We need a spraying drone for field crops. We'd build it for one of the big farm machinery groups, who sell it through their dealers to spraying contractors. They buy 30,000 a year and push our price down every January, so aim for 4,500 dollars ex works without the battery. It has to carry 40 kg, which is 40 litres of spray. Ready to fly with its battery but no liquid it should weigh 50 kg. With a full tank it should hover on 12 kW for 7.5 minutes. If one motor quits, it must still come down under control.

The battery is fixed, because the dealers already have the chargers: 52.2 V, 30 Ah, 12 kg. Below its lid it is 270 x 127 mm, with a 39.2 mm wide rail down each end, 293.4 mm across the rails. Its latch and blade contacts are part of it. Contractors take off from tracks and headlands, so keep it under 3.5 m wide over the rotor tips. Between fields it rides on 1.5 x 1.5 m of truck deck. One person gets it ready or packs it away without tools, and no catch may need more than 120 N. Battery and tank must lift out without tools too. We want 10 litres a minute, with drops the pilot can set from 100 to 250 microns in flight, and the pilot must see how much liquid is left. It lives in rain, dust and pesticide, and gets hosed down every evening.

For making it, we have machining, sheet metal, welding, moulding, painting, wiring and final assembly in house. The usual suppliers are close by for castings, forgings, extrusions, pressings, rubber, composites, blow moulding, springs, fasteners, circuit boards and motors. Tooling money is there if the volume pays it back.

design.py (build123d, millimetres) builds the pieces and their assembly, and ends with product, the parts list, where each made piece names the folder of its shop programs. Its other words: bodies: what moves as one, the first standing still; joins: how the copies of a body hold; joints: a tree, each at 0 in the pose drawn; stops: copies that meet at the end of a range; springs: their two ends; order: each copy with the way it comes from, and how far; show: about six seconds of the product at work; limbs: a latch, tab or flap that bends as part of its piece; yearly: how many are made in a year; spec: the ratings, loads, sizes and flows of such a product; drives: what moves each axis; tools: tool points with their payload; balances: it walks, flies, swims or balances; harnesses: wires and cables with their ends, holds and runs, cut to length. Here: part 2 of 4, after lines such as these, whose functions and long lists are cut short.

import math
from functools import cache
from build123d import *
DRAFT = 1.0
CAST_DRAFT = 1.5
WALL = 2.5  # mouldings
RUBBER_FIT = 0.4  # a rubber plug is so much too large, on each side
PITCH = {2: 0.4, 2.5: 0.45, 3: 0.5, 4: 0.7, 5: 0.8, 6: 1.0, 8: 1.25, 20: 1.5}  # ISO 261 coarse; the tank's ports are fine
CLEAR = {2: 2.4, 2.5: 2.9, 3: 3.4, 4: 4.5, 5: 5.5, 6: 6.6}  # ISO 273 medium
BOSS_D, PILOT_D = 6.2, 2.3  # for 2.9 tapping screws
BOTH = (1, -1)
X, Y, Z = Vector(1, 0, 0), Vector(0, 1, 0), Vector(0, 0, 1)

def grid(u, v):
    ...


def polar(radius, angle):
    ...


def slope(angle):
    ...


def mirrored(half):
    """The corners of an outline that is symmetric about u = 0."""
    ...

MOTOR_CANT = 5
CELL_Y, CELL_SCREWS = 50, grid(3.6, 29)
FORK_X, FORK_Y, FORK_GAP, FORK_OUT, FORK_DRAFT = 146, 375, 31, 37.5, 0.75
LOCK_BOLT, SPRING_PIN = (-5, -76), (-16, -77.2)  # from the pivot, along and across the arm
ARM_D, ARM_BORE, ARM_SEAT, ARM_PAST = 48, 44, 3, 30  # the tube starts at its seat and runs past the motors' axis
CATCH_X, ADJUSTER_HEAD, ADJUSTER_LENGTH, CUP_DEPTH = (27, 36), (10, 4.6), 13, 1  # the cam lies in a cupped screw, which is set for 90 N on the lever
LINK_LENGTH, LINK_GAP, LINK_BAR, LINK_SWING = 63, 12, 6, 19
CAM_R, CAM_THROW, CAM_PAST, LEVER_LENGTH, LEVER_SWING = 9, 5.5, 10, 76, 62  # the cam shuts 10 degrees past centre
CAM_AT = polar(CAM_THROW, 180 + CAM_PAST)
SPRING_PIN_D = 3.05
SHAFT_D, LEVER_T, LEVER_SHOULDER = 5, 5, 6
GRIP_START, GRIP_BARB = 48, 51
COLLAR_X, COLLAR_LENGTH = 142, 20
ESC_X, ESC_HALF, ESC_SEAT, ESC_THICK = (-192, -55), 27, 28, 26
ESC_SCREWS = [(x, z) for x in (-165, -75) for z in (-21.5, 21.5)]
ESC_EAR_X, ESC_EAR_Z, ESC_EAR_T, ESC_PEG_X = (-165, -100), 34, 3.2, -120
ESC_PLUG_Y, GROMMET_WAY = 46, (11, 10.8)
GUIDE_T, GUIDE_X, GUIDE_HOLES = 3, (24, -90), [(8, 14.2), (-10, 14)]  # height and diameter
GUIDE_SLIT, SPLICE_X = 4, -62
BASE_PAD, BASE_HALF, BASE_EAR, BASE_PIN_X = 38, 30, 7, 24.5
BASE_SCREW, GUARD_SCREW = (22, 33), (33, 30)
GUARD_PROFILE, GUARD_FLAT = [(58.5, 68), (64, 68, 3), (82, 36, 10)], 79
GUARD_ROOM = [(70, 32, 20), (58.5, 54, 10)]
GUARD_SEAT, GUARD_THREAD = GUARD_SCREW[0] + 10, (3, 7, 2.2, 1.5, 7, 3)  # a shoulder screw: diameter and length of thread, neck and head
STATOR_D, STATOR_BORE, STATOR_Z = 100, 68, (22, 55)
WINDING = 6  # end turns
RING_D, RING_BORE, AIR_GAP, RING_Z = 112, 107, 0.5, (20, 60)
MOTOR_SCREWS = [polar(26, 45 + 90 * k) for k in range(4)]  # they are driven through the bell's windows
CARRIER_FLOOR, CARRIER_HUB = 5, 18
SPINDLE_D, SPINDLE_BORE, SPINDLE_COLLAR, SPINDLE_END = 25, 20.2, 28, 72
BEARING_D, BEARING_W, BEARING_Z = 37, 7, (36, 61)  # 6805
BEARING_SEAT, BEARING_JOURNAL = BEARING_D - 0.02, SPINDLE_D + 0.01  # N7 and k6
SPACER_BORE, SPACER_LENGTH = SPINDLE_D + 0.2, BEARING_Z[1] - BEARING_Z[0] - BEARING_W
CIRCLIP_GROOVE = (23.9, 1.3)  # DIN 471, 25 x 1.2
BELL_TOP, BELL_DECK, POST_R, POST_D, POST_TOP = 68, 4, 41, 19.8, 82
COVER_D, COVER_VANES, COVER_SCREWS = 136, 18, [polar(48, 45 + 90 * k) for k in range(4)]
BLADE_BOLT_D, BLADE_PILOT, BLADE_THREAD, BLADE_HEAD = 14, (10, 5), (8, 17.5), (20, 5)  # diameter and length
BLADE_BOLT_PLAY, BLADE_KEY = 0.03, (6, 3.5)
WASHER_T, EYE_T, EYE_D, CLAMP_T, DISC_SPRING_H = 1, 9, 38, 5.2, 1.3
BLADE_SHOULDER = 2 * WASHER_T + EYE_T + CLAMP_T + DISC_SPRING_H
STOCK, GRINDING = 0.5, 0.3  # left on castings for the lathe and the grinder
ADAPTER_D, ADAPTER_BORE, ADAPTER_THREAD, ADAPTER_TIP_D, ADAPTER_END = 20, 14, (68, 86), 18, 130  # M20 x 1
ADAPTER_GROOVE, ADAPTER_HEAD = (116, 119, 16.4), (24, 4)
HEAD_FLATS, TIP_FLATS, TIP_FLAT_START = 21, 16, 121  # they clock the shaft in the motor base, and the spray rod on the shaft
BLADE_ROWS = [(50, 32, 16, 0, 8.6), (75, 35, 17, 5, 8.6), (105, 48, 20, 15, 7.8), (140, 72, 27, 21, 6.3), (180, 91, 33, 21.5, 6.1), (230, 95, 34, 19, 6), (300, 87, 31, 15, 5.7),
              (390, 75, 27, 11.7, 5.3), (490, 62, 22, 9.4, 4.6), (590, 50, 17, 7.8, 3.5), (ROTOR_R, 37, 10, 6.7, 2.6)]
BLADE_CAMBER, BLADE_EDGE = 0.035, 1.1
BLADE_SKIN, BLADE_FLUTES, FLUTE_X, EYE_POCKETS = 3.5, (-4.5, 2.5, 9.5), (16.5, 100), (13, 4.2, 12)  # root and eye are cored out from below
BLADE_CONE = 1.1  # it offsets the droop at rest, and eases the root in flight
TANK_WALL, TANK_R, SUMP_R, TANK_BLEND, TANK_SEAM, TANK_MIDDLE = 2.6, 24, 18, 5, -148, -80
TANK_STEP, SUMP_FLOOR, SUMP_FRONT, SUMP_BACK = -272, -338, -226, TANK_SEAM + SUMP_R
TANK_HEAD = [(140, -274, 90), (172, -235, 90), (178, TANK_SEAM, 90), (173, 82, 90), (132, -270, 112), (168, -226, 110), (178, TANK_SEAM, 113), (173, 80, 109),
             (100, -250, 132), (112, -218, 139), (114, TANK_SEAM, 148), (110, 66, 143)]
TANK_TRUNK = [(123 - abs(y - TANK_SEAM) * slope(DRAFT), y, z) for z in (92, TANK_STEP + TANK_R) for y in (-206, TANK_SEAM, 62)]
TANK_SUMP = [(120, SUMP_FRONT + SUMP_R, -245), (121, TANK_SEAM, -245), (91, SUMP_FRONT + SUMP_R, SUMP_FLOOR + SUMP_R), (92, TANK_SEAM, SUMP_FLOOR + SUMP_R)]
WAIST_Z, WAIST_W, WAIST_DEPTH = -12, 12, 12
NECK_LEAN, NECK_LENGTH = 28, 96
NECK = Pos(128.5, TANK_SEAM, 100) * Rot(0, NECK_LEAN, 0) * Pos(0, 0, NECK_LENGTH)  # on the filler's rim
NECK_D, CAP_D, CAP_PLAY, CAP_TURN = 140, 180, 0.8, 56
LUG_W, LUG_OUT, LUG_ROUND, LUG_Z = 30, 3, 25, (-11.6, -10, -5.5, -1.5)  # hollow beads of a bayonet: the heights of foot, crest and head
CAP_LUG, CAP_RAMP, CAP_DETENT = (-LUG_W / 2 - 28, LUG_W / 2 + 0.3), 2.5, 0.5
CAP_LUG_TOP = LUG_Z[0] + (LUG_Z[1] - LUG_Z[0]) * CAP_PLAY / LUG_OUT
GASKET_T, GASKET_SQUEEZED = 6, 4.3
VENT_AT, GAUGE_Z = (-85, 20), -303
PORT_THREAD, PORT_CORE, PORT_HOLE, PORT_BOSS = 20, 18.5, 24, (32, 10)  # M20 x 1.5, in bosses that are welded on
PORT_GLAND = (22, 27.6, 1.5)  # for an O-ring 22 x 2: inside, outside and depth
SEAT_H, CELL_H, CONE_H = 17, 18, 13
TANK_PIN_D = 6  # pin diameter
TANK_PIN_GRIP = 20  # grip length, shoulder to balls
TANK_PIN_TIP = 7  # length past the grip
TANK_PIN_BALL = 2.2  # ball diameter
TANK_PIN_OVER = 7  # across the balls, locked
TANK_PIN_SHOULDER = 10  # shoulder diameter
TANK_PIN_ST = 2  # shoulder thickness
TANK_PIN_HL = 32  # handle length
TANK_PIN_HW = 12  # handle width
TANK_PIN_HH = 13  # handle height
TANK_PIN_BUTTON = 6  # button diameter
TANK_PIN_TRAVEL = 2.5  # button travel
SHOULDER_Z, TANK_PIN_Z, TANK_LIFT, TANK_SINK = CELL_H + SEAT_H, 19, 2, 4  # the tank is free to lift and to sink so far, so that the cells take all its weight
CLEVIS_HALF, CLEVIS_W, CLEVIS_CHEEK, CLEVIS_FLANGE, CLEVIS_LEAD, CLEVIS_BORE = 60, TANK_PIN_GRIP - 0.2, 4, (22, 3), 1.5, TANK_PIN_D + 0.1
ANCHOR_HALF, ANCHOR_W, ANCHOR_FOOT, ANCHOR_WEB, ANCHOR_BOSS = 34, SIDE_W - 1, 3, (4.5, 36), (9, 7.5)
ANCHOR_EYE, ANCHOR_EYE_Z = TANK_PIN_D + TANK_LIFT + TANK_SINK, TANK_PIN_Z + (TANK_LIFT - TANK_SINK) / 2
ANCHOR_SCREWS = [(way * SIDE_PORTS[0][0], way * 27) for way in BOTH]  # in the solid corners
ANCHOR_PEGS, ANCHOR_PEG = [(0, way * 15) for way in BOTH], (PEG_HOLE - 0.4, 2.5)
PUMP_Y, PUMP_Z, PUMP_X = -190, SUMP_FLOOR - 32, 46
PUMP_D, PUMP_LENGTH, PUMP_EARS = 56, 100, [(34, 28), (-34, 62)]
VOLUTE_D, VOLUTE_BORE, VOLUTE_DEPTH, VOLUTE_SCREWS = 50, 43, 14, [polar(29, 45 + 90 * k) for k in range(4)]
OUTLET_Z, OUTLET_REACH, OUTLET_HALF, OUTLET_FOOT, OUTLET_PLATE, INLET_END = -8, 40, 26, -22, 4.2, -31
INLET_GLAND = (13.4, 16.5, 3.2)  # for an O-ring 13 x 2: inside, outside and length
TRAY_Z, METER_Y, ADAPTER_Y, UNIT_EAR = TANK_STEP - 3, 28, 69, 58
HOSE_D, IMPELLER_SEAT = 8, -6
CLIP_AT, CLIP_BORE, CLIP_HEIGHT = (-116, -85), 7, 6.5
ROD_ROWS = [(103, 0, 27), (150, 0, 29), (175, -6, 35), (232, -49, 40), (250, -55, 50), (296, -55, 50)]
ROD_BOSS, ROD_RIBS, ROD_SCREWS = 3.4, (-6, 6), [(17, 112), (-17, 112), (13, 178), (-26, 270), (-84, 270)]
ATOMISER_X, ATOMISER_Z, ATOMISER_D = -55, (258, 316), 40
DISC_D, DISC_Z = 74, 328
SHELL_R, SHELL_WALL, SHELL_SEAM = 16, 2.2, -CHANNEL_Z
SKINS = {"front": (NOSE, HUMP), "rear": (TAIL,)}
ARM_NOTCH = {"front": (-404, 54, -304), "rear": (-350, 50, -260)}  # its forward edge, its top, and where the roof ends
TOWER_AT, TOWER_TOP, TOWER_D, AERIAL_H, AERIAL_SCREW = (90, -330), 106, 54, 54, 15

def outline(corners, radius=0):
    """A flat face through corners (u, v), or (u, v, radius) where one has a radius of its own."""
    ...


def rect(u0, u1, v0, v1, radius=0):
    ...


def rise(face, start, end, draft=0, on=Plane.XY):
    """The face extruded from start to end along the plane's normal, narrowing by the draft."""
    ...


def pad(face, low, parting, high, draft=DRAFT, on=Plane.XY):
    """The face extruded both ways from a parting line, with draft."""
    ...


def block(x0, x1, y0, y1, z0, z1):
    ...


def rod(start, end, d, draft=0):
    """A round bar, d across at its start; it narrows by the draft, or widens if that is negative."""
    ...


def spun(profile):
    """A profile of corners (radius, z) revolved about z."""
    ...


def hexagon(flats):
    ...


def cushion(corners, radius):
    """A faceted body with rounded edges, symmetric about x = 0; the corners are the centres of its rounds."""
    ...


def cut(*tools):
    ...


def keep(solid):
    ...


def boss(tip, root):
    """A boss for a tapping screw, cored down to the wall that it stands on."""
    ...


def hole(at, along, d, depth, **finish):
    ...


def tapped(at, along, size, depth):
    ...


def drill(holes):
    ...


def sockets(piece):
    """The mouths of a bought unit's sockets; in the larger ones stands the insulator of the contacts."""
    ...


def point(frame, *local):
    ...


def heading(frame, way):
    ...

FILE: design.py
def lock_link_holes():
    return [*[hole((0, 0, up * (FORK_GAP + 1)), -up * Z, 4.2, 24) for up in BOTH],
            hole((LINK_LENGTH, 0, LINK_GAP + LINK_BAR), -Z, SHAFT_D - 0.2, 2 * (LINK_GAP + LINK_BAR) + 3, ream=SHAFT_D)]


def link_heel():
    """Where a link's heel lies on the spring pin."""
    return SPRING_PIN[0] - LOCK_BOLT[0], SPRING_PIN[1] - LOCK_BOLT[1] + SPRING_PIN_D / 2


def make_lock_link(cast=False):
    """Two horns at its tip end the lever's swing; its heels stop on the spring pin, so that it waits in line for the arm."""
    heel, sole = link_heel()
    shut, opened = LEVER_T / 2, point(Rot(0, 0, -LEVER_SWING), LEVER_SHOULDER, -LEVER_T / 2, 0).X
    with BuildPart() as link:
        for up in BOTH:
            bar = [(-6, LINK_GAP), (LINK_LENGTH + 12, LINK_GAP), (LINK_LENGTH + 12, LINK_GAP + LINK_BAR), (4.5, LINK_GAP + LINK_BAR, 3), (4.5, FORK_GAP + 0.9), (-6, FORK_GAP + 0.9),
                   (heel - 3, FORK_GAP), (heel - 3, FORK_GAP - 10)]
            web = [(3, LINK_GAP + 2), (LINK_LENGTH - 2, LINK_GAP + LINK_BAR - 2), (3, FORK_GAP)]
            add([pad(outline([(c[0], up * c[1], *c[2:]) for c in corners]), -half, 0, half, CAST_DRAFT, Plane.XZ) for corners, half in ((bar, 10), (web, 2))])
        add(pad(rect(9, 16, -LINK_GAP - 1, LINK_GAP + 1), -2.7, 0, 2.7, CAST_DRAFT, Plane.XZ))  # the springs bear on this bridge
        with BuildSketch():
            with Locations((LINK_LENGTH / 2, 0)):
                SlotCenterToCenter(LINK_LENGTH, 9.6)
            add([rect(LINK_LENGTH, LINK_LENGTH + 4.8, 0, 4.8), rect(LINK_LENGTH - 2, LINK_LENGTH + 11, shut, 4.8), rect(LINK_LENGTH - 4, LINK_LENGTH + opened, -8.5, 0, 1)])
            add(outline([(0, sole), (0, 4.8), (heel - 2, sole + 2.8, 1), (heel - 2, sole)]))
        extrude(amount=40, both=True, mode=Mode.INTERSECT)
        if not cast:
            drill(lock_link_holes())
    return link.part


def lever_paddle():
    half = [(8, 0), (8, LEVER_SHOULDER), (17, LEVER_SHOULDER), (17, 14, 3), (8, 25, 6), (13.2, GRIP_START - 4), (13.2, GRIP_BARB), (14, GRIP_BARB), (14, LEVER_LENGTH, 5)]
    return pad(outline([(c[1], c[0], *c[2:]) for c in mirrored(half)]), -LEVER_T / 2, 0, LEVER_T / 2, 2, Plane.XZ)


def lock_lever_holes():
    return [hole((0, 0, LINK_GAP), -Z, SHAFT_D - 0.1, 2 * LINK_GAP + 3, ream=SHAFT_D + 0.1)]


def make_lock_lever(cast=False):
    """Its cam is crowned to a ball, which slides in the adjuster's cup."""
    with BuildPart() as lever:
        add([rod((*CAM_AT, -20), (*CAM_AT, 20), 2 * CAM_R - 3), rod((0, 0, -20), (0, 0, 20), 11)])
        with Locations(CAM_AT):
            Sphere(CAM_R)
        keep(pad(rect(-30, 30, 0.2 - LINK_GAP, LINK_GAP - 0.2), -12, 0, 12, CAST_DRAFT, Plane.XZ))
        cut(*[rise(rect(-10.5, 8, z - 2.2, z + 2.2, 1), way * 12, way * 3.6, 3, Plane.XZ) for z in (-4.6, 4.6) for way in BOTH])  # cored between three ribs
        add(lever_paddle())
        if not cast:
            drill(lock_lever_holes())
    return lever.part


def adjuster_cup():
    return Pos(0, 0, ADJUSTER_HEAD[1] - CUP_DEPTH + CAM_R) * Solid.make_sphere(CAM_R)


def make_lock_adjuster():
    """An M6 screw with a cup for the cam in its head."""
    flats, high = ADJUSTER_HEAD
    with BuildPart() as adjuster:
        add([rise(hexagon(flats), 0, high), rod((0, 0, 0), (0, 0, -ADJUSTER_LENGTH), 6)])
        cut(adjuster_cup())
    return adjuster.part


def make_lever_grip():
    with BuildPart() as grip:
        add(rise(rect(-4.5, 4.5, -16, 16, 2), GRIP_START, LEVER_LENGTH + 2, 0.5, Plane.YZ))
        cut(lever_paddle())
    return grip.part


def make_lock_spring():
    """A torsion spring of 1 mm wire."""
    with BuildPart() as spring:
        add(spun([(2.7, -4.5), (3.7, -4.5), (3.7, 4.5), (2.7, 4.5)]))
        add([rod((0, -3.15, way * 3.9), (way * 14, -3.15, way * 3.9), 1) for way in BOTH])
    return spring.part


def make_detector_bracket():
    with BuildPart() as bracket:
        add(rise(rect(-7, 7, -6, 33, 3), 0, WALL, DRAFT))
        add([rise(rect(side * 5.2, side * 6.8, 16, 30), 1, 13, DRAFT) for side in BOTH])
        boss((0, 11, 9), (0, 11, WALL))
        cut(rod((0, 0, -1), (0, 0, 4), CLEAR[3]))
    return bracket.part


def make_detector():
    with BuildPart() as detector:
        add([rise(rect(-5, 5, 7, 33, 2), 9, 12), rise(rect(-5, 5, 18, 33, 2), 12, 19)])
        cut(rod((0, 11, 8), (0, 11, 13), 3.2))
    return detector.part


def make_arm_collar():
    """Its horn takes a loose strap round the folded blades."""
    r = ARM_D / 2 + 0.1
    with BuildPart() as collar:
        add(spun([(r + 0.2, 0), (r + 3.2, 0), (r + 2.8, COLLAR_LENGTH), (r, COLLAR_LENGTH)]))
        add(rise(outline([(r + 1, -1.6), (r + 16, -1.6, 3), (r + 16, 11), (r + 13, 11), (r + 13, 1.6), (r + 1, 1.6)]), 0, COLLAR_LENGTH - 2, DRAFT))
    return collar.part


def make_controller_bracket():
    """One of two halves that screws draw onto the arm tube, each with a peg in it; the speed controller lies on its flat."""
    x0, x1 = ESC_X[0] + 8, ESC_X[1] - 8
    with BuildPart() as bracket:
        add(rise(rect(x0, x1, -ESC_HALF - 3, ESC_HALF + 3, 5), -0.2, -ESC_SEAT, DRAFT, Plane.XZ))
        for x in ESC_EAR_X:
            for up, thick, bore in ((1, ESC_EAR_T, 3.2), (-1, 7, PILOT_D)):
                add(rise(rect(x - 4.5, x + 4.5, up * (ESC_HALF - 2), up * (ESC_EAR_Z + 4), 3.5), -0.2, -thick, DRAFT, Plane.XZ))
                cut(rod((x, 0, up * ESC_EAR_Z), (x, 8, up * ESC_EAR_Z), bore))
        cut(rise(rect(x0 + 2, x1 - 2, -ESC_HALF - 1, ESC_HALF + 1, 3), 0, 2 - ESC_SEAT, DRAFT, Plane.XZ))
        add([rise(rect(x - 0.8, x + 0.8, -ESC_HALF - 1.5, ESC_HALF + 1.5), -0.2, 1 - ESC_SEAT, -0.6, Plane.XZ) for x in (-156, -96)])  # saddles
        for x, z in ESC_SCREWS:
            add(rod((x, ESC_SEAT - 9, z), (x, ESC_SEAT - 1, z), BOSS_D, -DRAFT))
            cut(rod((x, 0, z), (x, ESC_SEAT + 1, z), PILOT_D))
        cut(rod((x0 - 1, 0, 0), (x1 + 1, 0, 0), ARM_D))
        add(rod((ESC_PEG_X, ESC_SEAT - 1, 0), (ESC_PEG_X, ARM_BORE / 2, 0), 4, DRAFT))
        cut(*[rise(rect(x - 3, x + 3, -14, 14, 2), 3 - ESC_SEAT, -ESC_SEAT - 1, on=Plane.XZ) for x in range(-150, -89, 12)])  # vents
    return bracket.part


def make_speed_controller():
    x0, x1 = ESC_X
    top = ESC_SEAT + ESC_THICK
    with BuildPart() as case:
        add(rise(rect(ESC_SEAT, top, -ESC_HALF, ESC_HALF, 2), x0 + 18, x1, on=Plane.YZ))
        cut(*[block(x, x + 3.5, top - 9, top + 1, -30, 30) for x in range(-158, -85, 6)])  # cooling fins
        for x, z in ESC_SCREWS:
            cut(block(x - 4, x + 4, ESC_SEAT + 3, top + 1, z - math.copysign(4, z), 2 * z), rod((x, 0, z), (x, top, z), 3.2))
        sockets("Speed controller")
    return case.part


def make_position_lamp():
    with BuildPart() as lens:
        add(rise(rect(ESC_SEAT, ESC_SEAT + ESC_THICK + 1, -ESC_HALF - 1, ESC_HALF + 1, 4), ESC_X[0] + 18, ESC_X[0], 4, Plane.YZ))
        cut(*[block(ESC_X[0] + 7, ESC_X[0] + 13, ESC_SEAT + ESC_THICK - 1, 60, z - 3.5, z + 3.5) for z in (-10, 0, 10)])  # a window over each diode
    return lens.part


def motor_base_holes():
    tube = Rot(0, MOTOR_CANT, 0)
    down, (x, y) = heading(tube, -Z), BASE_SCREW
    return [*[tapped((*at, BASE_PAD), -Z, 4, 10.5) for at in MOTOR_SCREWS],
            *[tapped(point(tube, x, side * y, BASE_EAR), down, 4, BASE_EAR + 1) for side in BOTH],
            *[hole(point(tube, -x, side * y, BASE_EAR), down, CLEAR[4], BASE_EAR + 2) for side in BOTH],
            *[tapped((0, side * GUARD_SCREW[0], GUARD_SCREW[1]), -side * Y, 3, 8) for side in BOTH],
            hole(point(tube, BASE_PIN_X, 0, ARM_D / 2 + 5), down, 3.8, 8, ream=4)]


def make_motor_base(cast=False):
    """One of two halves that clamp the arm tube; each carries a motor."""
    tube = Rot(0, MOTOR_CANT, 0)
    post = MOTOR_SCREWS[0][0]
    with BuildPart() as base:
        add([tube * rod((-40, 0, 0), (40, 0, 0), ARM_D + 6.4), tube * block(-40, 40, -45, 45, 0, BASE_EAR)])
        keep(rise(rect(-BASE_HALF - 0.5, BASE_HALF + 0.5, -38.5, 38.5, 5), -5, 40, CAST_DRAFT))
        add([rod((*at, BASE_PAD), (*at, 8), 8.6, -CAST_DRAFT) for at in MOTOR_SCREWS])
        add(rise(rect(-post - 1.8, post + 1.8, -post - 1.8, post + 1.8, 2), 12, BASE_PAD - 1, CAST_DRAFT))
        cut(rise(outline(mirrored([(8, 1 - post), (post - 1, -8), (post - 1, 8), (8, post - 1)]), 2), BASE_PAD + 1, 5, 2))  # hose and aerial lead
        add([rise(rect(x - 1.3, x + 1.3, side * (HEAD_FLATS / 2 + 0.2), side * post), BASE_PAD - 1, 12, -DRAFT) for x, side in grid(4, 1)])  # they hold the adapter shaft's head
        add([rise(rect(-6, 6, side * (GUARD_SCREW[0] - 6.4), side * (GUARD_SCREW[0] + 0.4), 1.5), 4, BASE_PAD - 2, DRAFT) for side in BOTH])
        add(tube * rod((BASE_PIN_X, 0, ARM_D / 2 + 5), (BASE_PIN_X, 0, ARM_D / 2), 6.4, -8))
        cut(tube * rod((-50, 0, 0), (50, 0, 0), ARM_D), tube * block(-50, 50, -50, 50, -40, 0.5))
        if not cast:
            drill(motor_base_holes())
    return base.part


def guard_body(profile):
    return spun([*profile, *[(c[0], -c[1], *c[2:]) for c in reversed(profile)]])


def guard_mouth():
    """Where the arm and its controllers come in."""
    return rise(rect(-110, -30, -ESC_HALF - 11, ESC_HALF + 11, 4), 1, -ESC_SEAT - ESC_THICK - 1, DRAFT, Plane.XZ)


def make_motor_guard():
    """One of two foam halves round the motor base and its plugs."""
    y, z = GUARD_SCREW
    top = GUARD_PROFILE[0][1]
    outside = guard_body([(0, top), *GUARD_PROFILE[1:]])
    with BuildPart() as guard:
        add(outside)
        cut(guard_body([(0, top + 1), (GUARD_PROFILE[0][0], top + 1), *GUARD_ROOM[::-1]]))
        keep(block(-90, 90, 0, GUARD_FLAT, -90, 90))
        cut(guard_mouth())
        for up in BOTH:
            add(rod((0, y + 0.1, up * z), (0, 73, up * z), 15, -2))
            cut(rod((0, 0, up * z), (0, 90, up * z), CLEAR[4]), rod((0, GUARD_SEAT, up * z), (0, 90, up * z), 8, -DRAFT))
    return guard.part


def make_cable_guide():
    """It grips the arm's cable within the tube; the hose or the aerial lead slides in the hole below. They are pressed in through its slits, and it is drawn in with them."""
    with BuildPart() as guide:
        with BuildSketch():
            Circle(ARM_BORE / 2 + RUBBER_FIT)
            for x, d in GUIDE_HOLES:
                with Locations((-x, 0)):
                    Circle(d / 2, mode=Mode.SUBTRACT)
                add(rect(-x, math.copysign(ARM_D, -x), -GUIDE_SLIT / 2, GUIDE_SLIT / 2), mode=Mode.SUBTRACT)
        extrude(amount=GUIDE_T / 2, both=True)
    return guide.part


def make_tube_grommet():
    """It closes the arm tube, and grips the cable of each speed controller in a slit hole."""
    r, (apart, bore) = ARM_BORE / 2, GROMMET_WAY
    with BuildPart() as grommet:
        add(spun([(0, -2.8), (r - 0.1, -2.8), (r + RUBBER_FIT, -2), (r + RUBBER_FIT, 0), (ARM_D / 2 - 0.2, 0), (ARM_D / 2 - 0.2, 2), (0, 2)]))
        for side in BOTH:
            cut(rod((0, side * apart, -3), (0, side * apart, 3), bore, -DRAFT), rise(rect(-0.8, 0.8, side * apart, side * 30), -3, 3, -DRAFT))
    return grommet.part


# Motors


def make_stator():
    z0, z1 = STATOR_Z
    with BuildPart() as stator:
        add(spun([(STATOR_BORE / 2, z0), (STATOR_D / 2, z0), (STATOR_D / 2, z1), (STATOR_BORE / 2, z1)]))
        with BuildSketch(Plane.XY.offset(z0 - WINDING)):
            with PolarLocations(42.5, 24, start_angle=8.5):
                Rectangle(11, 8.6)  # coils
        extrude(amount=z1 - z0 + 2 * WINDING)
    return stator.part


def make_magnet_ring():
    (z0, z1), (m0, m1), gap = RING_Z, STATOR_Z, STATOR_D / 2 + AIR_GAP
    with BuildPart() as ring:
        add(spun([(RING_BORE / 2, z0), (RING_D / 2, z0), (RING_D / 2, z1), (RING_BORE / 2, z1), (RING_BORE / 2, m1), (gap, m1), (gap, m0), (RING_BORE / 2, m0)]))
    return ring.part


def make_stator_carrier(cast=False):
    (z0, z1), seat, bore = STATOR_Z, STATOR_BORE / 2 - 0.02, SPINDLE_D / 2
    foot, rim = seat + 2.4, seat - 2.4
    shoulder = lambda z: (foot - z * slope(DRAFT), z)
    cup = [(rim, z1), (rim - 0.9, CARRIER_FLOOR, 1), (bore + 4.6, CARRIER_FLOOR, 1.5), (bore + 4, CARRIER_HUB)]
    if cast:
        profile = [(bore - STOCK - 0.4, 0), (foot, 0), shoulder(z0 + STOCK), (seat + 0.9, z0 + STOCK), (seat + 0.35, z1), *cup, (bore - STOCK + 0.1, CARRIER_HUB)]
    else:
        profile = [(bore, 0), (foot, 0), shoulder(z0), (seat, z0), (seat, z1 - 0.5), (seat - 0.5, z1), *cup, (bore + 0.5, CARRIER_HUB), (bore, CARRIER_HUB - 0.5)]
    with BuildPart() as carrier:
        add(spun(profile))
        cut(*[rod((*at, -1), (*at, CARRIER_FLOOR + 1), CLEAR[4] - 0.1, -2) for at in MOTOR_SCREWS])
    return carrier.part


def spindle_profile():
    """The outside, from the pressed end to the circlip's."""
    r, collar, (groove, wide) = BEARING_JOURNAL / 2, SPINDLE_COLLAR / 2, CIRCLIP_GROOVE
    tight = r + 0.03
    return [(tight - 0.5, 0), (tight, 0.5), (tight, CARRIER_HUB), (collar, CARRIER_HUB), (collar, BEARING_Z[0]), (r, BEARING_Z[0]),
            (r, BELL_TOP), (groove / 2, BELL_TOP), (groove / 2, BELL_TOP + wide), (r, BELL_TOP + wide), (r, SPINDLE_END - 0.5), (r - 0.5, SPINDLE_END)]


def make_spindle():
    with BuildPart() as spindle:
        add(spun([(SPINDLE_BORE / 2, 0), *spindle_profile(), (SPINDLE_BORE / 2, SPINDLE_END)]))
    return spindle.part


def make_bearing_spacer():
    """It carries the press from one inner ring to the other, past the balls."""
    with BuildPart() as spacer:
        add(spun([(SPACER_BORE / 2, 0), (SPINDLE_COLLAR / 2, 0), (SPINDLE_COLLAR / 2, SPACER_LENGTH), (SPACER_BORE / 2, SPACER_LENGTH)]))
    return spacer.part


def bell_holes():
    pilot, length = BLADE_PILOT
    return [*[hole((side * POST_R, 0, POST_TOP), -Z, pilot - 0.2, length + 1, ream=pilot) for side in BOTH],
            *[tapped((side * POST_R, 0, POST_TOP), -Z, BLADE_THREAD[0], POST_TOP - BELL_TOP + BELL_DECK + 3) for side in BOTH],
            *[tapped((*at, BELL_TOP), -Z, 2, BELL_DECK + 1) for at in COVER_SCREWS]]


def make_bell(cast=False):
    (low, high), seat, deck, spigot = BEARING_Z, BEARING_SEAT / 2, BELL_TOP - BELL_DECK, RING_BORE / 2 - 0.02
    land, ledge, skirt = seat - 1.5, RING_Z[1], RING_Z[1] - 4
    if cast:
        bore = [(seat - 0.4, BELL_TOP), (seat - 0.7, high + STOCK), (land - 0.4, high + STOCK), (land - 0.9, low + BEARING_W - STOCK), (seat - 0.7, low + BEARING_W - STOCK), (seat - 0.4, low)]
        rim = [(spigot + 0.4, skirt), (spigot + 0.6, ledge - STOCK), (RING_D / 2, ledge - STOCK), (RING_D / 2, ledge)]
    else:
        bore = [(seat + 0.4, BELL_TOP), (seat, BELL_TOP - 0.4), (seat, high), (land, high), (land, low + BEARING_W), (seat, low + BEARING_W), (seat, low + 0.4), (seat + 0.4, low)]
        rim = [(spigot, skirt), (spigot, ledge), (RING_D / 2, ledge)]
    with BuildPart() as bell:
        add(spun([*bore, (seat + 2.8, low), (seat + 3.5, deck, 2), (spigot - 2.6, deck, 1), (spigot - 2.2, skirt), *rim, (RING_D / 2 - 0.3, BELL_TOP - 0.8), (RING_D / 2 - 1.1, BELL_TOP)]))
        for side in BOTH:
            add(rod((side * POST_R, 0, BELL_TOP - 1), (side * POST_R, 0, POST_TOP + STOCK * cast), POST_D, CAST_DRAFT))
            cut(rod((side * POST_R, 0, POST_TOP + 1), (side * POST_R, 0, deck - 1), 6.3, CAST_DRAFT))
        window = outline([(22.3, -4.6), polar(44, -12), polar(44, 12), (22.3, 4.6)], 3)
        cut(*[Rot(0, 0, half + angle) * rise(window, BELL_TOP + 1, deck - 1, 3) for half in (0, 180) for angle in (45, 90, 135)])  # cooling air, and the way to the motor's screws
        if not cast:
            drill(bell_holes())
    return bell.part


def make_top_cover():
    """The rain cover; vanes under its brim draw air through the motor. Its origin is on the bell."""
    r = COVER_D / 2
    with BuildPart() as cover:
        add(spun([(24, 4), (54, 4), (r - 1.8, 2), (r - 1.7, -1), (r, -1), (r - 0.2, 3), (r - 0.9, 3.7), (54, 5.8), (24, 5.8)]))
        vane = rise(rect(RING_D / 2 + 1, r, -0.7, 0.7), 5, -6, DRAFT) & spun([(RING_D / 2, 4.6), (r - 1, 2.6), (r - 1, -0.8), (r - 7, -5), (RING_D / 2, -5)])
        add([Rot(0, 0, 360 / COVER_VANES * k) * vane for k in range(COVER_VANES)])
        for at in COVER_SCREWS:
            add(rod((*at, 0), (*at, 4.5), 7.4, -2))
            cut(rod((*at, -1), (*at, 3), CLEAR[2]), rod((*at, 2), (*at, 7), 4.6, -2))
        with Locations(*[(side * POST_R, 0, 6) for side in BOTH]):
            Hole(12.5)
    return cover.part


def make_bearing_cap():
    """It plugs the upper spindle; its origin is on the spindle's end."""
    r = SPINDLE_BORE / 2 + RUBBER_FIT
    with BuildPart() as cap:
        add(spun([(0, 0), (r - 1.6, 0), (r - 1.5, -3), (r - 0.4, -3), (r, -2.6), (r, 0), (19, 0), (19.2, -3), (21, -3), (20.7, 1.8, 1.5), (0, 1.8)]))
    return cap.part


def blade_clamp_holes():
    return [hole((side * POST_R, 0, CLAMP_T), -Z, BLADE_BOLT_D - 0.2, CLAMP_T + 4, ream=BLADE_BOLT_D) for side in BOTH]

def make_blade_clamp(cast=False):
    """It ties the two pivots together against the blades' pull."""
    with BuildPart() as clamp:
        add(rise(outline(mirrored([(0, -22, 30), (POST_R + 15.5, -14.5, 13), (POST_R + 15.5, 14.5, 13), (0, 22, 30)])), 0, CLAMP_T + GRINDING * cast, 4))
        cut(rod((0, 0, -1), (0, 0, CLAMP_T + 1), 28, -4))
        cut(*[rise(outline([(side * 18, -13), (side * 26, -12), (side * 26, 12), (side * 18, 13)], 2.5), CLAMP_T + 1, 2.5, 5) for side in BOTH])
        cut(*[rod((side * POST_R, 0, 0), (side * POST_R, 0, CLAMP_T + 1), BLADE_BOLT_D - 1.4, -2) for side in BOTH])
        if not cast:
            drill(blade_clamp_holes())
    return clamp.part


def make_blade_bolt():
    """Its shoulder seats on the post at its origin; the pilot below takes the blade's pull off the thread."""
    (pilot, short), (size, long), (head, high), (flats, deep) = BLADE_PILOT, BLADE_THREAD, BLADE_HEAD, BLADE_KEY
    r, spigot, top = (BLADE_BOLT_D - BLADE_BOLT_PLAY) / 2, (pilot - BLADE_BOLT_PLAY) / 2, BLADE_SHOULDER + high
    with BuildPart() as bolt:
        add(spun([(0, -long), (size / 2, -long), (size / 2, -short - 0.7), (spigot, -short), (spigot, 0), (r, 0), (r, BLADE_SHOULDER), (head / 2, BLADE_SHOULDER), (head / 2, top - 1), (head / 2 - 1, top), (0, top)]))
        cut(rise(hexagon(flats), top - deep, top))
    return bolt.part


def blade_section(row, spin):
    radius, chord, lead, angle, thick = row
    seat = Pos(radius - POST_R, 0, max(radius - BLADE_ROWS[2][0], 0) * slope(BLADE_CONE)) * Rot(spin * angle, 0, 0)
    camber = BLADE_CAMBER * chord * min(angle / 6, 1)
    stations = [(1 - math.cos(math.pi * k / 8)) / 2 for k in range(9)]
    half = lambda s: BLADE_EDGE / 2 + (thick - BLADE_EDGE) / 2 * math.sin(math.pi * s ** 0.68)
    back, face = ([point(seat, 0, spin * (lead - s * chord), 4 * camber * s * (1 - s)) + Z * up * half(s) for s in stations] for up in BOTH)
    return Wire([Edge.make_spline(back), Edge.make_line(back[-1], face[-1]), Edge.make_spline(face[::-1]), Edge.make_line(face[0], back[0])])


def aerofoil(spin):
    return Solid.make_loft([blade_section(row, spin) for row in BLADE_ROWS])


def blade_eye():
    bore, half = BLADE_BOLT_D / 2 + 0.12, EYE_T / 2
    return spun([(bore + 0.05, -half), (EYE_D / 2, -half), (EYE_D / 2 - 0.06, half), (bore, half)]).rotate(Axis.Z, 90)


def blade_cores(spin):
    """Flutes under the root, and a ring of pockets under the eye."""
    radius, d, count = EYE_POCKETS
    below_skin = Pos(0, 0, -BLADE_SKIN) * aerofoil(spin)
    flutes = [rise(rect(*FLUTE_X, spin * y - 1.4, spin * y + 1.4, 1.3), 8, -12, -DRAFT) & below_skin for y in BLADE_FLUTES]
    spots = [polar(radius, 360 / count * (k + 0.5)) for k in range(count)]
    return [*flutes, *[rod((*at, EYE_T / 2 - 2.5), (*at, -EYE_T / 2 - 1), d, -DRAFT) for at in spots]]


def make_blade(spin):
    """spin is 1 for a blade that turns counter-clockwise, seen from above. Its origin is its pivot."""
    with BuildPart() as blade:
        add([aerofoil(spin), blade_eye()])
        cut(*blade_cores(spin))
    return blade.part


def adapter_profile():
    """The outside, from the head to the tip."""
    r, tip, (t0, t1), (g0, g1, groove) = ADAPTER_D / 2, ADAPTER_TIP_D / 2, ADAPTER_THREAD, ADAPTER_GROOVE
    head, high = ADAPTER_HEAD
    return [(head / 2, -high), (head / 2, 0), (r, 0), (r, t0 - 3), (tip, t0 - 3), (tip, t0), (r, t0), (r, t1 - 1), (tip, t1),
            (tip, g0), (groove / 2, g0), (groove / 2, g1), (tip, g1), (tip, ADAPTER_END - 0.5), (tip - 0.5, ADAPTER_END)]


def make_adapter_shaft():
    """It passes through a lower motor's spindle and carries the antenna or the spray rod."""
    with BuildPart() as shaft:
        add(spun([(ADAPTER_BORE / 2, -ADAPTER_HEAD[1]), *adapter_profile(), (ADAPTER_BORE / 2, ADAPTER_END)]))
        for side in BOTH:
            cut(block(-15, 15, side * HEAD_FLATS / 2, side * 15, -10, 1), block(-15, 15, side * TIP_FLATS / 2, side * 15, TIP_FLAT_START, ADAPTER_END))
    return shaft.part


def make_antenna():
    """A bead in its rubber sleeve snaps into the adapter shaft's groove."""
    top, tip, (g0, g1, _) = POST_TOP + 23, ADAPTER_TIP_D / 2, ADAPTER_GROOVE
    bead = [(tip, g1), (tip - 0.5, g1), (tip - 0.5, g1 - 1), (tip, g0)]
    with BuildPart() as antenna:
        add(spun([(tip, top), (14, top), (13, top + 14), (11, ADAPTER_END + 4), (8, ADAPTER_END + 16), (6.5, 220, 4), (0, 220), (0, ADAPTER_END), (tip, ADAPTER_END), *bead]))
    return antenna.part


# Tank


def bayonet(inner, outer, v0, v1, z0, z1, draft=0):
    """Four parts of a ring, evenly spaced."""
    ends = outline([(v + way * z * slope(DRAFT), z) for v, way, z in ((v0, -1, z0 - 1), (v1, 1, z0 - 1), (v1, 1, z1 + 1), (v0, -1, z1 + 1))])
    lug = spun([(inner, z0), (outer, z0), (outer + (z1 - z0) * slope(draft), z1), (inner, z1)]) & rise(ends, 0, outer + 1, on=Plane.YZ)
    return [Rot(0, 0, 90 * k) * lug for k in range(4)]


def neck_lugs(inset):
    """Four beads round the filler, with sloping flanks that the parison follows."""
    r, (foot, low, high, head) = NECK_D / 2 - inset, LUG_Z
    centre = NECK_D / 2 + LUG_OUT + 1 - LUG_ROUND
    bead = spun([(r - 1, foot + inset / 3), (r, foot + inset / 3), (r + LUG_OUT, low + 0.6 * inset), (r + LUG_OUT, high - inset / 3), (r, head - inset / 3), (r - 1, head - inset / 3)])
    return [NECK * Rot(0, 0, 90 * k) * (bead & rod((centre, 0, -20), (centre, 0, 0), 2 * (LUG_ROUND - inset))) for k in range(4)]


def tank_waist(inset):
    """A groove round the trunk. It keeps the full tank from bulging against the frame, which would spoil its weighing."""
    r, half = TANK_R - WAIST_DEPTH - inset, WAIST_W / 2 + inset * slope(22.5)
    (x0, y0, _), (x1, y1, _), (x2, y2, _) = TANK_TRUNK[:3]
    floor = outline(mirrored([(x0 + r, y0 - r, r), (x1 + r, y1, x1 + r), (x2 + r, y2 + r, r)]))
    with BuildPart(mode=Mode.PRIVATE) as core:
        add([rise(floor, -half, half), *[rise(floor, up * half, up * (half + WAIST_DEPTH + 3), -45) for up in BOTH]])
        fillet([edge for level in core.edges().filter_by(Plane.XY).group_by(Axis.Z)[1:3] for edge in level], TANK_BLEND + inset)
    return Pos(0, 0, WAIST_Z) * (block(-200, 200, -300, 200, -half - WAIST_DEPTH - 2, half + WAIST_DEPTH + 2) - core.part)


def tank_body(inset=0):
    """The tank's outside, or what lies the inset within it."""
    r = NECK_D / 2 - inset
    neck = [(0, inset), (r, inset), (r, inset - NECK_LENGTH, 46 - inset), (0, inset - NECK_LENGTH)]
    with BuildPart() as body:
        add(cushion(TANK_TRUNK, TANK_R - inset))
        for lobe in (cushion(TANK_HEAD, TANK_R - inset), cushion(TANK_SUMP, SUMP_R - inset), NECK * spun(neck)):
            add(lobe)
            fillet(body.edges(Select.NEW).sort_by(Axis.X).sort_by(Axis.Y), TANK_BLEND + inset)
        cut(tank_waist(inset))
        add(neck_lugs(inset))
    return body.part.solid()


def tank_ports():
    """Seats on the tank's skin, with z outward: vent, level gauge, outlet."""
    (_, y0, z0), (_, y1, z1) = TANK_HEAD[-2:]
    roof = Vector(0, z0 - z1, y1 - y0).normalized()
    vent = Vector(*VENT_AT, z0 + (z1 - z0) * (VENT_AT[1] - y0) / (y1 - y0)) + roof * TANK_R
    seats = {"vent": (vent, roof), "gauge": ((0, SUMP_BACK, GAUGE_Z), Y), "outlet": ((0, PUMP_Y, SUMP_FLOOR), -Z)}
    return {name: Plane(at, x_dir=X, z_dir=out).location for name, (at, out) in seats.items()}


def tank_holes():
    return [hole(seat.position, heading(seat, -Z), PORT_HOLE, 12) for seat in tank_ports().values()]


def make_tank():
    with BuildPart() as tank:
        add(tank_body())
        cut(tank_body(TANK_WALL))
        drill(tank_holes())
    return tank.part


def cap_ramp(below=0):
    """The face of a ramp that draws the cap down, from its lead-in over the detent to the stop."""
    (lead, stop), crest, under = CAP_LUG, -LUG_W / 2 + 2, CAP_LUG_TOP - below
    return [(lead, under - CAP_RAMP), (crest, under + CAP_DETENT), (crest + 1.8, under), (stop + 1, under)]


def cap_windows(outer, top, draft=0):
    """What lies open above the ramps."""
    ramp = cap_ramp()
    above = rise(outline([(ramp[0][0] - 1, ramp[0][1]), *ramp, (ramp[-1][0], top + 1), (ramp[0][0] - 1, top + 1)]), 0, CAP_D, on=Plane.YZ)
    return [Rot(0, 0, 90 * k) * above & ring for k, ring in enumerate(bayonet(NECK_D / 2 + CAP_PLAY - 0.4, outer, *CAP_LUG, ramp[0][1] - 1, top, draft))]


def make_tank_cap():
    """Its origin is on the filler's rim. Ramps draw it down on the gasket as it is turned to its stops; the windows lie outside the gasket."""
    inner, brim, roof = NECK_D / 2 + CAP_PLAY, CAP_D / 2, GASKET_SQUEEZED
    r, (lead, stop), under = inner + LUG_OUT, CAP_LUG, CAP_LUG_TOP
    with BuildPart() as cap:
        add(spun([(0, 14), (27, 14), (28, roof), (r - 0.2, roof), (r + 0.2, -17), (brim, -17), (brim - 0.1, -14.5),
                  (r + 3, -14.5), (r + 2.4, roof + WALL, 1.5), (30.4, roof + WALL), (29.4, 16.5, 3), (0, 16.5)]))
        add([Rot(0, 0, 20 * k) * rise(rect(r + 1.5, brim - 0.5, -1.4, 1.4), -15, 2, DRAFT) for k in range(18)])  # grip ribs
        add([Rot(0, 0, 45 * k) * rise(rect(29, 36, -1.1, 1.1), roof + 1.5, 14, DRAFT) for k in range(8)])
        add(bayonet(inner, r + 1, stop - 1, stop + WALL, LUG_Z[1], roof + 1))
        ramp = rise(outline([*cap_ramp(WALL), *cap_ramp()[::-1]]), 0, brim, on=Plane.YZ)
        add([Rot(0, 0, 90 * k) * ramp & ring for k, ring in enumerate(bayonet(inner, r + 1, lead, stop, under - 6, under + 1))])
        cut(*cap_windows(r + 0.3, roof + WALL + 1, DRAFT))
    return cap.part


def make_strainer():
    """A mesh basket; it hangs by a sponge rim, which is also the cap's gasket."""
    r = NECK_D / 2 - TANK_WALL - 0.6
    with BuildPart() as basket:
        add(spun([(0, -60), (r - 14, -60), (r, -6), (r, 0), (r - 1.5, 0), (r - 1.5, -6), (r - 15, -59), (0, -59)]))
        with Locations((0, 0, -58)), PolarLocations(26, 6):
            Hole(9, 3)
    return basket.part


def port_thread(mouth, depth):
    return [hole((0, 0, mouth), Z * math.copysign(1, -mouth), PORT_CORE, 60, tap=PORT_THREAD, pitch=PITCH[PORT_THREAD], tap_depth=depth)]


def make_port_boss(moulded=False):
    """It is spin-welded onto the tank, with its pilot in the drilled hole."""
    (d, high), pilot, core = PORT_BOSS, PORT_HOLE / 2 - 0.1, PORT_CORE / 2 - 0.1
    with BuildPart() as port:
        add(spun([(core, -TANK_WALL), (pilot - 0.1, -TANK_WALL), (pilot, 0), (d / 2, 0), (d / 2, 2), (d / 2 - 1.4, 2.5), (d / 2 - 1.6, high), (core - 0.2, high)]))
        if not moulded:
            drill(port_thread(high, high + 6))
    return port.part


def make_port_fitting(d, height, inside):
    """A vent, filter or level gauge; it screws into its port, onto an O-ring in the groove under its head."""
    r, stem, (groove, land, deep) = PORT_THREAD / 2, PORT_CORE / 2 - 0.1, PORT_GLAND
    gland = [(groove / 2, 0), (groove / 2, deep), (land / 2, deep), (land / 2, 0)]
    with BuildPart() as fitting:
        add(spun([(0, -inside), (stem - 1, -inside), (stem, 1 - inside), (stem, -9), (r, -9), (r, 0), *gland, (d / 2, 0), (d / 2 - 1, height, 3), (0, height)]))
        cut(*[rod((*polar(d / 2 + 1, 45 * k), 3), (*polar(d / 2 + 1, 45 * k), height), 6) for k in range(8)])  # flutes for the fingers
    return fitting.part


def make_outlet_filter():
    """It is screwed in from below, where it is also the drain plug, and stands up into the sump."""
    floor = SUMP_FLOOR - PUMP_Z - OUTLET_FOOT
    length = floor + 60
    with BuildPart() as cartridge:
        add(make_port_fitting(34, 10, length))
        cut(rod((0, 0, OUTLET_FOOT + 8), (0, 0, 2 - length), PORT_CORE - 3))
        cut(*[Rot(0, 0, 30 * k) * block(-11, 11, -0.6, 0.6, -floor, 5 - length) for k in range(6)])
        cut(*[Rot(0, 0, 60 * k) * block(-11, 11, -3, 3, OUTLET_FOOT - 6, OUTLET_FOOT + 6) for k in range(3)])  # windows toward the pumps
    return cartridge.part


def make_load_cell():
    with BuildPart() as cell:
        add([rise(rect(-13, 13, -21, 21, 6), 0, CELL_H), rise(rect(-6, 6, -37, 37, 4), 0, 4)])
        add(spun([(0, CELL_H), (9, CELL_H), (5.5, CELL_H + CONE_H, 2), (0, CELL_H + CONE_H)]))  # locating cone
        cut(block(-14, 14, -22, 22, CELL_H - 5, CELL_H - 4.2) - rise(rect(-12.4, 12.4, -20.4, 20.4, 5.4), 0, CELL_H))  # the seam of its rubber hood
        cut(*[rod((0, u + v, -1), (0, u + v, 5), CLEAR[3]) for u, v in CELL_SCREWS])
        sockets("Load cell")
    return cell.part


def make_tank_seat():
    """A funnel under the tank's shoulder. It finds a load cell's cone from 8 mm off, and its floor stands on the tip with 1.5 mm of play all round."""
    with BuildPart() as seat:
        add(spun([(12.5, 2), (14.6, 2), (14.9, SEAT_H), (12.6, SEAT_H), (12.3, 8), (9.2, CONE_H + 1), (9, SEAT_H), (0, SEAT_H), (0, CONE_H), (7, CONE_H)]))
    return seat.part


def lug_outline(half, base, centre, radius):
    """Two flanks from the ends of a base line, tangent to a round about (0, centre)."""
    high = centre - base
    flank = math.atan(abs(high) / half) + math.asin(radius / math.hypot(half, high))
    return outline([(-half, base), (half, base), (0, base + math.copysign(half * math.tan(flank), high), radius)])


def tank_clevis_holes():
    return [hole((CLEVIS_W / 2, 0, TANK_PIN_Z), -X, CLEVIS_BORE, CLEVIS_W + 2)]


def make_tank_clevis(moulded=False):
    """It is hot-plate welded under the tank's shoulder, and its cheeks carry a ball lock pin 6 x 20 through the anchor's eye."""
    (wide, thick), tip = CLEVIS_FLANGE, ANCHOR_FOOT + TANK_SINK
    root, gap, flare = SHOULDER_Z - thick, CLEVIS_W / 2 - CLEVIS_CHEEK, tip + 3 * CLEVIS_LEAD
    slot = [(gap, root), (gap + (root - flare) * slope(0.6), flare), (gap + CLEVIS_LEAD, tip - 1)]
    with BuildPart() as clevis:
        add(rise(rect(-CLEVIS_W / 2, CLEVIS_W / 2, -CLEVIS_HALF, CLEVIS_HALF), root, tip - 1, 0.6))
        keep(rise(lug_outline(CLEVIS_HALF - 4, root, TANK_PIN_Z, TANK_PIN_Z - tip), -wide, wide, on=Plane.YZ))
        cut(rise(outline(mirrored(slot)), -CLEVIS_HALF, CLEVIS_HALF, on=Plane.XZ))
        add(rise(rect(-wide / 2, wide / 2, -CLEVIS_HALF, CLEVIS_HALF, 5), SHOULDER_Z, root, DRAFT))
        if not moulded:
            drill(tank_clevis_holes())
    return clevis.part


def tank_anchor_holes():
    return [hole((ANCHOR_WEB[0] / 2, 0, ANCHOR_EYE_Z), -X, ANCHOR_EYE, ANCHOR_WEB[0] + 1)]


def make_tank_anchor(cast=False):
    """Its eye stands clear of the tank's pin all round, and stops it long before the seats can leave their cones."""
    (thick, wide), (d, high), (peg, deep) = ANCHOR_WEB, ANCHOR_BOSS, ANCHOR_PEG
    top = SHOULDER_Z - CLEVIS_FLANGE[1] - TANK_SINK
    with BuildPart() as anchor:
        add(rise(rect(-thick / 2, thick / 2, -wide, wide), 1, top + 1, CAST_DRAFT))
        keep(rise(lug_outline(wide / 2, 1, ANCHOR_EYE_Z, top - ANCHOR_EYE_Z), -thick, thick, on=Plane.YZ))
        add(rise(rect(-ANCHOR_W / 2, ANCHOR_W / 2, -ANCHOR_HALF, ANCHOR_HALF, 5), 0, ANCHOR_FOOT, CAST_DRAFT))
        fillet(anchor.edges(Select.NEW), 1.5)
        add([rod((*at, ANCHOR_FOOT), (*at, high), d, 3) for at in ANCHOR_SCREWS])
        add([rod((*at, 0), (*at, -deep), peg, 8) for at in ANCHOR_PEGS])
        cut(*[rod((*at, 0), (*at, high), CLEAR[4], -CAST_DRAFT) for at in ANCHOR_SCREWS])
        if not cast:
            drill(tank_anchor_holes())
    return anchor.part


def make_tank_pin_pin():
    up, down = (Align.CENTER, Align.CENTER, Align.MIN), (Align.CENTER, Align.CENTER, Align.MAX)
    with BuildPart() as pin:
        Cylinder(TANK_PIN_D / 2, TANK_PIN_GRIP + TANK_PIN_TIP, align=down)
        chamfer(pin.edges().sort_by(Axis.Z)[0], 0.15 * TANK_PIN_D)
        Cylinder(TANK_PIN_SHOULDER / 2, TANK_PIN_ST, align=up)
        Cylinder(TANK_PIN_D / 2, TANK_PIN_ST + TANK_PIN_HH / 2, align=up)  # the stem, fast in the handle
        side = TANK_PIN_OVER / 2 - TANK_PIN_BALL / 2
        with Locations((side, 0, -TANK_PIN_GRIP - TANK_PIN_BALL / 2), (-side, 0, -TANK_PIN_GRIP - TANK_PIN_BALL / 2)):
            Sphere(TANK_PIN_BALL / 2)
    return pin.part


def make_tank_pin_handle():
    with BuildPart() as handle:
        with BuildSketch(Plane.XY.offset(TANK_PIN_ST)):
            RectangleRounded(TANK_PIN_HL, TANK_PIN_HW, TANK_PIN_HW / 2 - 0.01)
        extrude(amount=TANK_PIN_HH)
        fillet(handle.faces().sort_by(Axis.Z)[-1].edges() + handle.faces().sort_by(Axis.Z)[0].edges(), 1.5)
        with Locations((0, 0, TANK_PIN_ST)):
            Cylinder(TANK_PIN_D / 2, TANK_PIN_HH, mode=Mode.SUBTRACT)
        with Locations((0, 0, TANK_PIN_ST + TANK_PIN_HH)):  # the button's pocket
            Cylinder(TANK_PIN_BUTTON / 2 + 0.15, 2 * (TANK_PIN_TRAVEL + 2.2), mode=Mode.SUBTRACT)
    return handle.part


def make_tank_pin_button():
    with BuildPart() as button:
        with Locations((0, 0, TANK_PIN_ST + TANK_PIN_HH - 2)):
            Cylinder(TANK_PIN_BUTTON / 2, TANK_PIN_TRAVEL + 3, align=(Align.CENTER, Align.CENTER, Align.MIN))
        fillet(button.edges().sort_by(Axis.Z)[-1], 0.6)
    return button.part


def make_cable_clip():
    """Its origin is on the cable's axis, z; its foot lies on the tank."""
    r = CLIP_BORE / 2
    with BuildPart() as clip:
        add([rod((0, 0, -5), (0, 0, 5), CLIP_BORE + 4, DRAFT), rise(rect(-9, 9, r + 0.5, CLIP_HEIGHT), -5, 5, 0.5)])
        cut(rod((0, 0, -5), (0, 0, 5), CLIP_BORE, -0.5), rise(outline(mirrored([(r - 0.8, 0), (r - 0.8, -r), (r + 1, -r - 3)])), -5, 5, -DRAFT))
    return clip.part


def pump_frame(side):
    """On a volute's rim, with z outward along the motor and x aft."""
    return Plane((side * PUMP_X, PUMP_Y, PUMP_Z), x_dir=Y, z_dir=X * side).location


def pump_screws():
    """Seen from the outlet's middle."""
    return [(side * (PUMP_X + along), aft) for side in BOTH for aft, along in PUMP_EARS]


def make_pump_tray():
    """It carries the pumps' flow meter and their junction box."""
    with BuildPart() as tray:
        add(rise(rect(-70, 70, METER_Y - 22, ADAPTER_Y + 13, 8), TANK_STEP, TRAY_Z, DRAFT))
        for at in [(side * UNIT_EAR, y) for side in BOTH for y in (METER_Y, ADAPTER_Y)]:
            boss((*at, TRAY_Z - 8), (*at, TRAY_Z))
    return tray.part


def outlet_cores():
    """The bores from the outlet's well to each pump."""
    seat = PUMP_X + INLET_END - 0.6  # it closes the O-ring's gland
    return [rod((side * 3, 0, 0), (side * seat, 0, 0), 11, -0.6) + rod((side * seat, 0, 0), (side * (OUTLET_HALF + 2), 0, 0), INLET_GLAND[1], -0.6) for side in BOTH]


def outlet_well():
    """As moulded; it is drilled out and tapped for the filter."""
    return rod((0, 0, SUMP_FLOOR - PUMP_Z + 3), (0, 0, OUTLET_FOOT - 1), PORT_CORE - 0.2, 0.6)


def make_tank_outlet(moulded=False):
    """One moulding holds both pumps and feeds them. It is welded under the sump, with its pilot in the drilled hole; its origin is on the pumps' axis."""
    top, pilot, pipe = SUMP_FLOOR - PUMP_Z, PORT_HOLE / 2 - 0.1, INLET_GLAND[1] + 2 * WALL
    (aft, near), (fore, far) = PUMP_EARS
    plate = [(PUMP_X + far + 10, fore - 9), (PUMP_X + far + 10, fore + 14), (PUMP_X + near + 10, aft + 9)]
    wedge = outline(mirrored([(0, top - OUTLET_PLATE), (130, top - OUTLET_PLATE + 130 * slope(0.6)), (130, top)]))
    well = [(14.4, OUTLET_FOOT), (14.4, OUTLET_FOOT + 6), (12.2, OUTLET_FOOT + 15), (12.2, top), (pilot, top), (pilot - 0.1, top + 2)]
    with BuildPart() as outlet:
        add([rise(outline(mirrored(plate), 8), top, top - OUTLET_PLATE - 1, DRAFT) & rise(wedge, -60, 60, on=Plane.XZ), spun([(0, OUTLET_FOOT), *well, (0, top + 2)])])
        for side in BOTH:
            add([rod((0, 0, 0), (side * OUTLET_HALF, 0, 0), pipe + 0.6, 0.6), rise(rect(-1.6, 1.6, 0, top - 1), 0, side * (OUTLET_HALF - 1), 0.6, Plane.YZ)])
        for at in pump_screws():
            add(rod((*at, 3), (*at, top - 1), 8, -4))
            cut(rod((*at, 0), (*at, 15), PILOT_D), rod((*at, 14), (*at, top + 1), 4, -4))
        cut(outlet_well(), *outlet_cores())
        if not moulded:
            drill(port_thread(OUTLET_FOOT, 12))
    return outlet.part


def volute_outlet(past=1):
    return rod((12, 0, OUTLET_Z), (OUTLET_REACH + past, 0, OUTLET_Z), 4.4, -0.5)


def make_volute():
    r, bore, floor = VOLUTE_D / 2, VOLUTE_BORE / 2, -VOLUTE_DEPTH
    step, shoulder = INLET_GLAND[0] / 2, INLET_END + INLET_GLAND[2]
    spigot = [(8.25, floor - WALL, 1), (8.15, shoulder), (step, shoulder), (step - 0.05, INLET_END)]
    with BuildPart() as volute:
        add(spun([(0, 0), (r - 0.15, 0), (r, OUTLET_Z), (r - 0.2, floor - WALL, 2), *spigot, (0, INLET_END)]))
        add(rod((0, 0, OUTLET_Z), (OUTLET_REACH - 4, 0, OUTLET_Z), 7.2))
        add(rod((OUTLET_REACH - 4, 0, OUTLET_Z), (OUTLET_REACH, 0, OUTLET_Z), 8, 10))
        add([Rot(0, 0, 45 + 90 * k) * rise(rect(r - 3, r + 7.5, -3.6, 3.6, 3), OUTLET_Z, 0, DRAFT) for k in range(4)])
        cut(spun([(0, 1), (bore, 1), (bore - 0.3, floor, 1), (5.7, floor), (5.4, INLET_END - 1), (0, INLET_END - 1)]), volute_outlet())
        cut(*[rod((*at, OUTLET_Z - 1), (*at, 1), CLEAR[3], -0.5) for at in VOLUTE_SCREWS])
    return volute.part


def flatted(d, z0, z1):
    """A shaft or bore with one flat."""
    return rod((0, 0, z0), (0, 0, z1), d) - block(d / 2 - 0.8, d, -d, d, z0, z1)


def make_impeller():
    with BuildPart() as impeller:
        add([rod((0, 0, -1.5), (0, 0, -3.5), 39, DRAFT), rod((0, 0, -3), (0, 0, -8), 10, DRAFT)])
        vane = outline([polar(7.5, 0), polar(13.5, 24), polar(19, 44), polar(19, 51), polar(13.2, 34), polar(7.2, 15)])
        add([Rot(0, 0, 60 * k) * rise(vane, -3, 1.2 - VOLUTE_DEPTH, 0.6) for k in range(6)])
        cut(flatted(6, IMPELLER_SEAT, 0), rod((0, 0, -9), (0, 0, 0), CLEAR[3]))
    return impeller.part


def make_pump_motor():
    """Sealed motor with the closed cup in which the wet magnet runs."""
    with BuildPart() as motor:
        add([rise(rect(-26, 26, -26, 26, 5), 0, 24), spun([(0, 24), (PUMP_D / 2, 24), (PUMP_D / 2, PUMP_LENGTH, 5), (0, PUMP_LENGTH)])])
        for aft, along in PUMP_EARS:
            add(block(0, aft + math.copysign(5, aft), -3, 3, along - 5, along + 5))
            cut(rod((aft, -4, along), (aft, 4, along), 3.2))
        cut(rod((0, 0, -1), (0, 0, 22), 24.2), spun([(22.2, -1), (24.3, -1), (24.3, 1.2), (22.2, 1.2)]), *[rod((*at, -1), (*at, 10), 3) for at in VOLUTE_SCREWS])
    return motor.part


def make_pump_rotor():
    with BuildPart() as rotor:
        add([rod((0, 0, -1.5), (0, 0, 21.9), 24), flatted(6, IMPELLER_SEAT, -1.5)])
        cut(rod((0, 0, IMPELLER_SEAT), (0, 0, IMPELLER_SEAT + 9), 3))
    return rotor.part


def make_tray_unit(name, half_y, depth):
    """The case of the flow meter or the spray adapter, hanging by two ears."""
    with BuildPart() as unit:
        add([rise(rect(-50, 50, -half_y, half_y, 5), 6, -depth), rise(rect(-UNIT_EAR - 5, UNIT_EAR + 5, -6, 6, 4), 0, -3)])
        cut(*[rod((side * UNIT_EAR, 0, 1), (side * UNIT_EAR, 0, -4), 3.2) for side in BOTH])
        sockets(name)
    return unit.part


# Spray rods


def rod_body(inset, past=0):
    """The cranked body of a spray rod, or with an inset the room within it."""
    rows = [(ROD_ROWS[0][0] - past, *ROD_ROWS[0][1:]), *ROD_ROWS[1:-1], (ROD_ROWS[-1][0] + past, *ROD_ROWS[-1][1:])]
    return Solid.make_loft([Wire.make_circle(d / 2 - inset, Plane((x, 0, z), x_dir=(1, 1, 0), z_dir=Z)) for z, x, d in rows], ruled=True)


def make_rod_shell(side):
    """The half on the +y side takes the screws' heads, the other their threads."""
    g0, g1, groove = ADAPTER_GROOVE
    ribs = [(0, ROD_ROWS[0][0] + 3, ADAPTER_TIP_D), (0, (g0 + g1) / 2, groove), (0, TIP_FLAT_START + 2.4, ADAPTER_TIP_D), (0, ADAPTER_END - 1.6, ADAPTER_TIP_D),
            (ATOMISER_X, ATOMISER_Z[0] + 8, ATOMISER_D - 4), (ATOMISER_X, ATOMISER_Z[0] + 32, ATOMISER_D)]
    with BuildPart() as shell:
        add(rod_body(0))
        add([rod((x, 0, z), (x, side * (ROD_BOSS if side > 0 else 9), z), 10, DRAFT) for x, z in ROD_SCREWS])
        for offset_x in ROD_RIBS:
            flanks = [[(x + offset_x + edge, z) for z, x, _ in ROD_ROWS[1:-1]] for edge in (-1.6, 1.6)]
            add(rise(outline([*flanks[0], *flanks[1][::-1]]), -side * 8, -side * 30, 0.6, Plane.XZ) & rod_body(-1.5))
        cut(rod_body(WALL, 1))
        for x, z, d in ribs:
            add(rise(rect(x - 30, x + 30, z - 1.2, z + 1.2), 0, -side * 30, -0.6, Plane.XZ) & rod_body(WALL / 2))
            flats = TIP_FLATS if TIP_FLAT_START < z < ADAPTER_END else 2 * d
            cut(rod((x, 0, z - 2), (x, 0, z + 2), d) & block(x - d, x + d, -flats / 2, flats / 2, z - 3, z + 3))
        keep(block(-120, 60, side * 0.1, side * 40, 0, 400))
        cut(*[rod((x, 0, z), (x, side * 10, z), 3.2 if side > 0 else PILOT_D) for x, z in ROD_SCREWS])
    return shell.part


def make_atomiser_motor():
    """Sealed motor with an anti-drip valve; the liquid runs down beside the winding onto the disc."""
    (z0, z1), r = ATOMISER_Z, ATOMISER_D / 2
    with BuildPart() as motor:
        add(spun([(0, z0), (r, z0), (r, z0 + 6.5), (r - 2, z0 + 6.5), (r - 2, z0 + 9.5), (r, z0 + 9.5), (r, z1 - 19), (24, z1 - 19), (26, z1 - 8), (34, z1 - 2), (34, z1), (0, z1)]))
        cut(rod((0, 0, z1 - 20), (0, 0, z1 + 1), 8.1))
        sockets("Atomiser motor")
    return motor.part


def make_atomiser_shaft():
    with BuildPart() as shaft:
        add([rod((0, 0, ATOMISER_Z[1] - 19.9), (0, 0, DISC_Z - 7), 8), flatted(6, DISC_Z - 7, DISC_Z - 0.2)])
        cut(rod((0, 0, DISC_Z - 9), (0, 0, DISC_Z), 3))
    return shaft.part


def make_atomiser_disc():
    with BuildPart() as disc:
        add([rod((0, 0, 2), (0, 0, 0), DISC_D, DRAFT), rod((0, 0, 1), (0, 0, -7), 10.4, DRAFT)])
        add([Rot(0, 0, 15 * k) * rise(rect(13 if k % 2 else 22, DISC_D / 2 - 0.6, -0.65, 0.65), 1, -6, DRAFT) for k in range(24)])  # channels
        cut(flatted(6.1, -8, 0), rod((0, 0, -1), (0, 0, 3), CLEAR[3]))
    return disc.part


# Nose and tail


@cache
def skin(end, inset=0):
    """The outside of the nose or the tail, or with an inset the room within it."""
    with BuildPart() as body:
        add([cushion(corners, SHELL_R - inset) for corners in SKINS[end]])
        if end == "rear":
            r, top = TOWER_D / 2 - inset, TOWER_TOP - inset
            add([Pos(side * TOWER_AT[0], TOWER_AT[1]) * spun([(0, 50), (r + 7, 50), (r, top, 4 - inset), (0, top)]) for side in BOTH])
    return body.part.solid()


def arm_notch(end):
    """What a top shell leaves open for the end frame and the arms."""
    edge, top, back = ARM_NOTCH[end]
    return rise(outline([(edge, -60), (edge + 8, top), (back - 4, top), (back, 130), (-200, 130), (-200, -60)]), -260, 260, on=Plane.YZ)
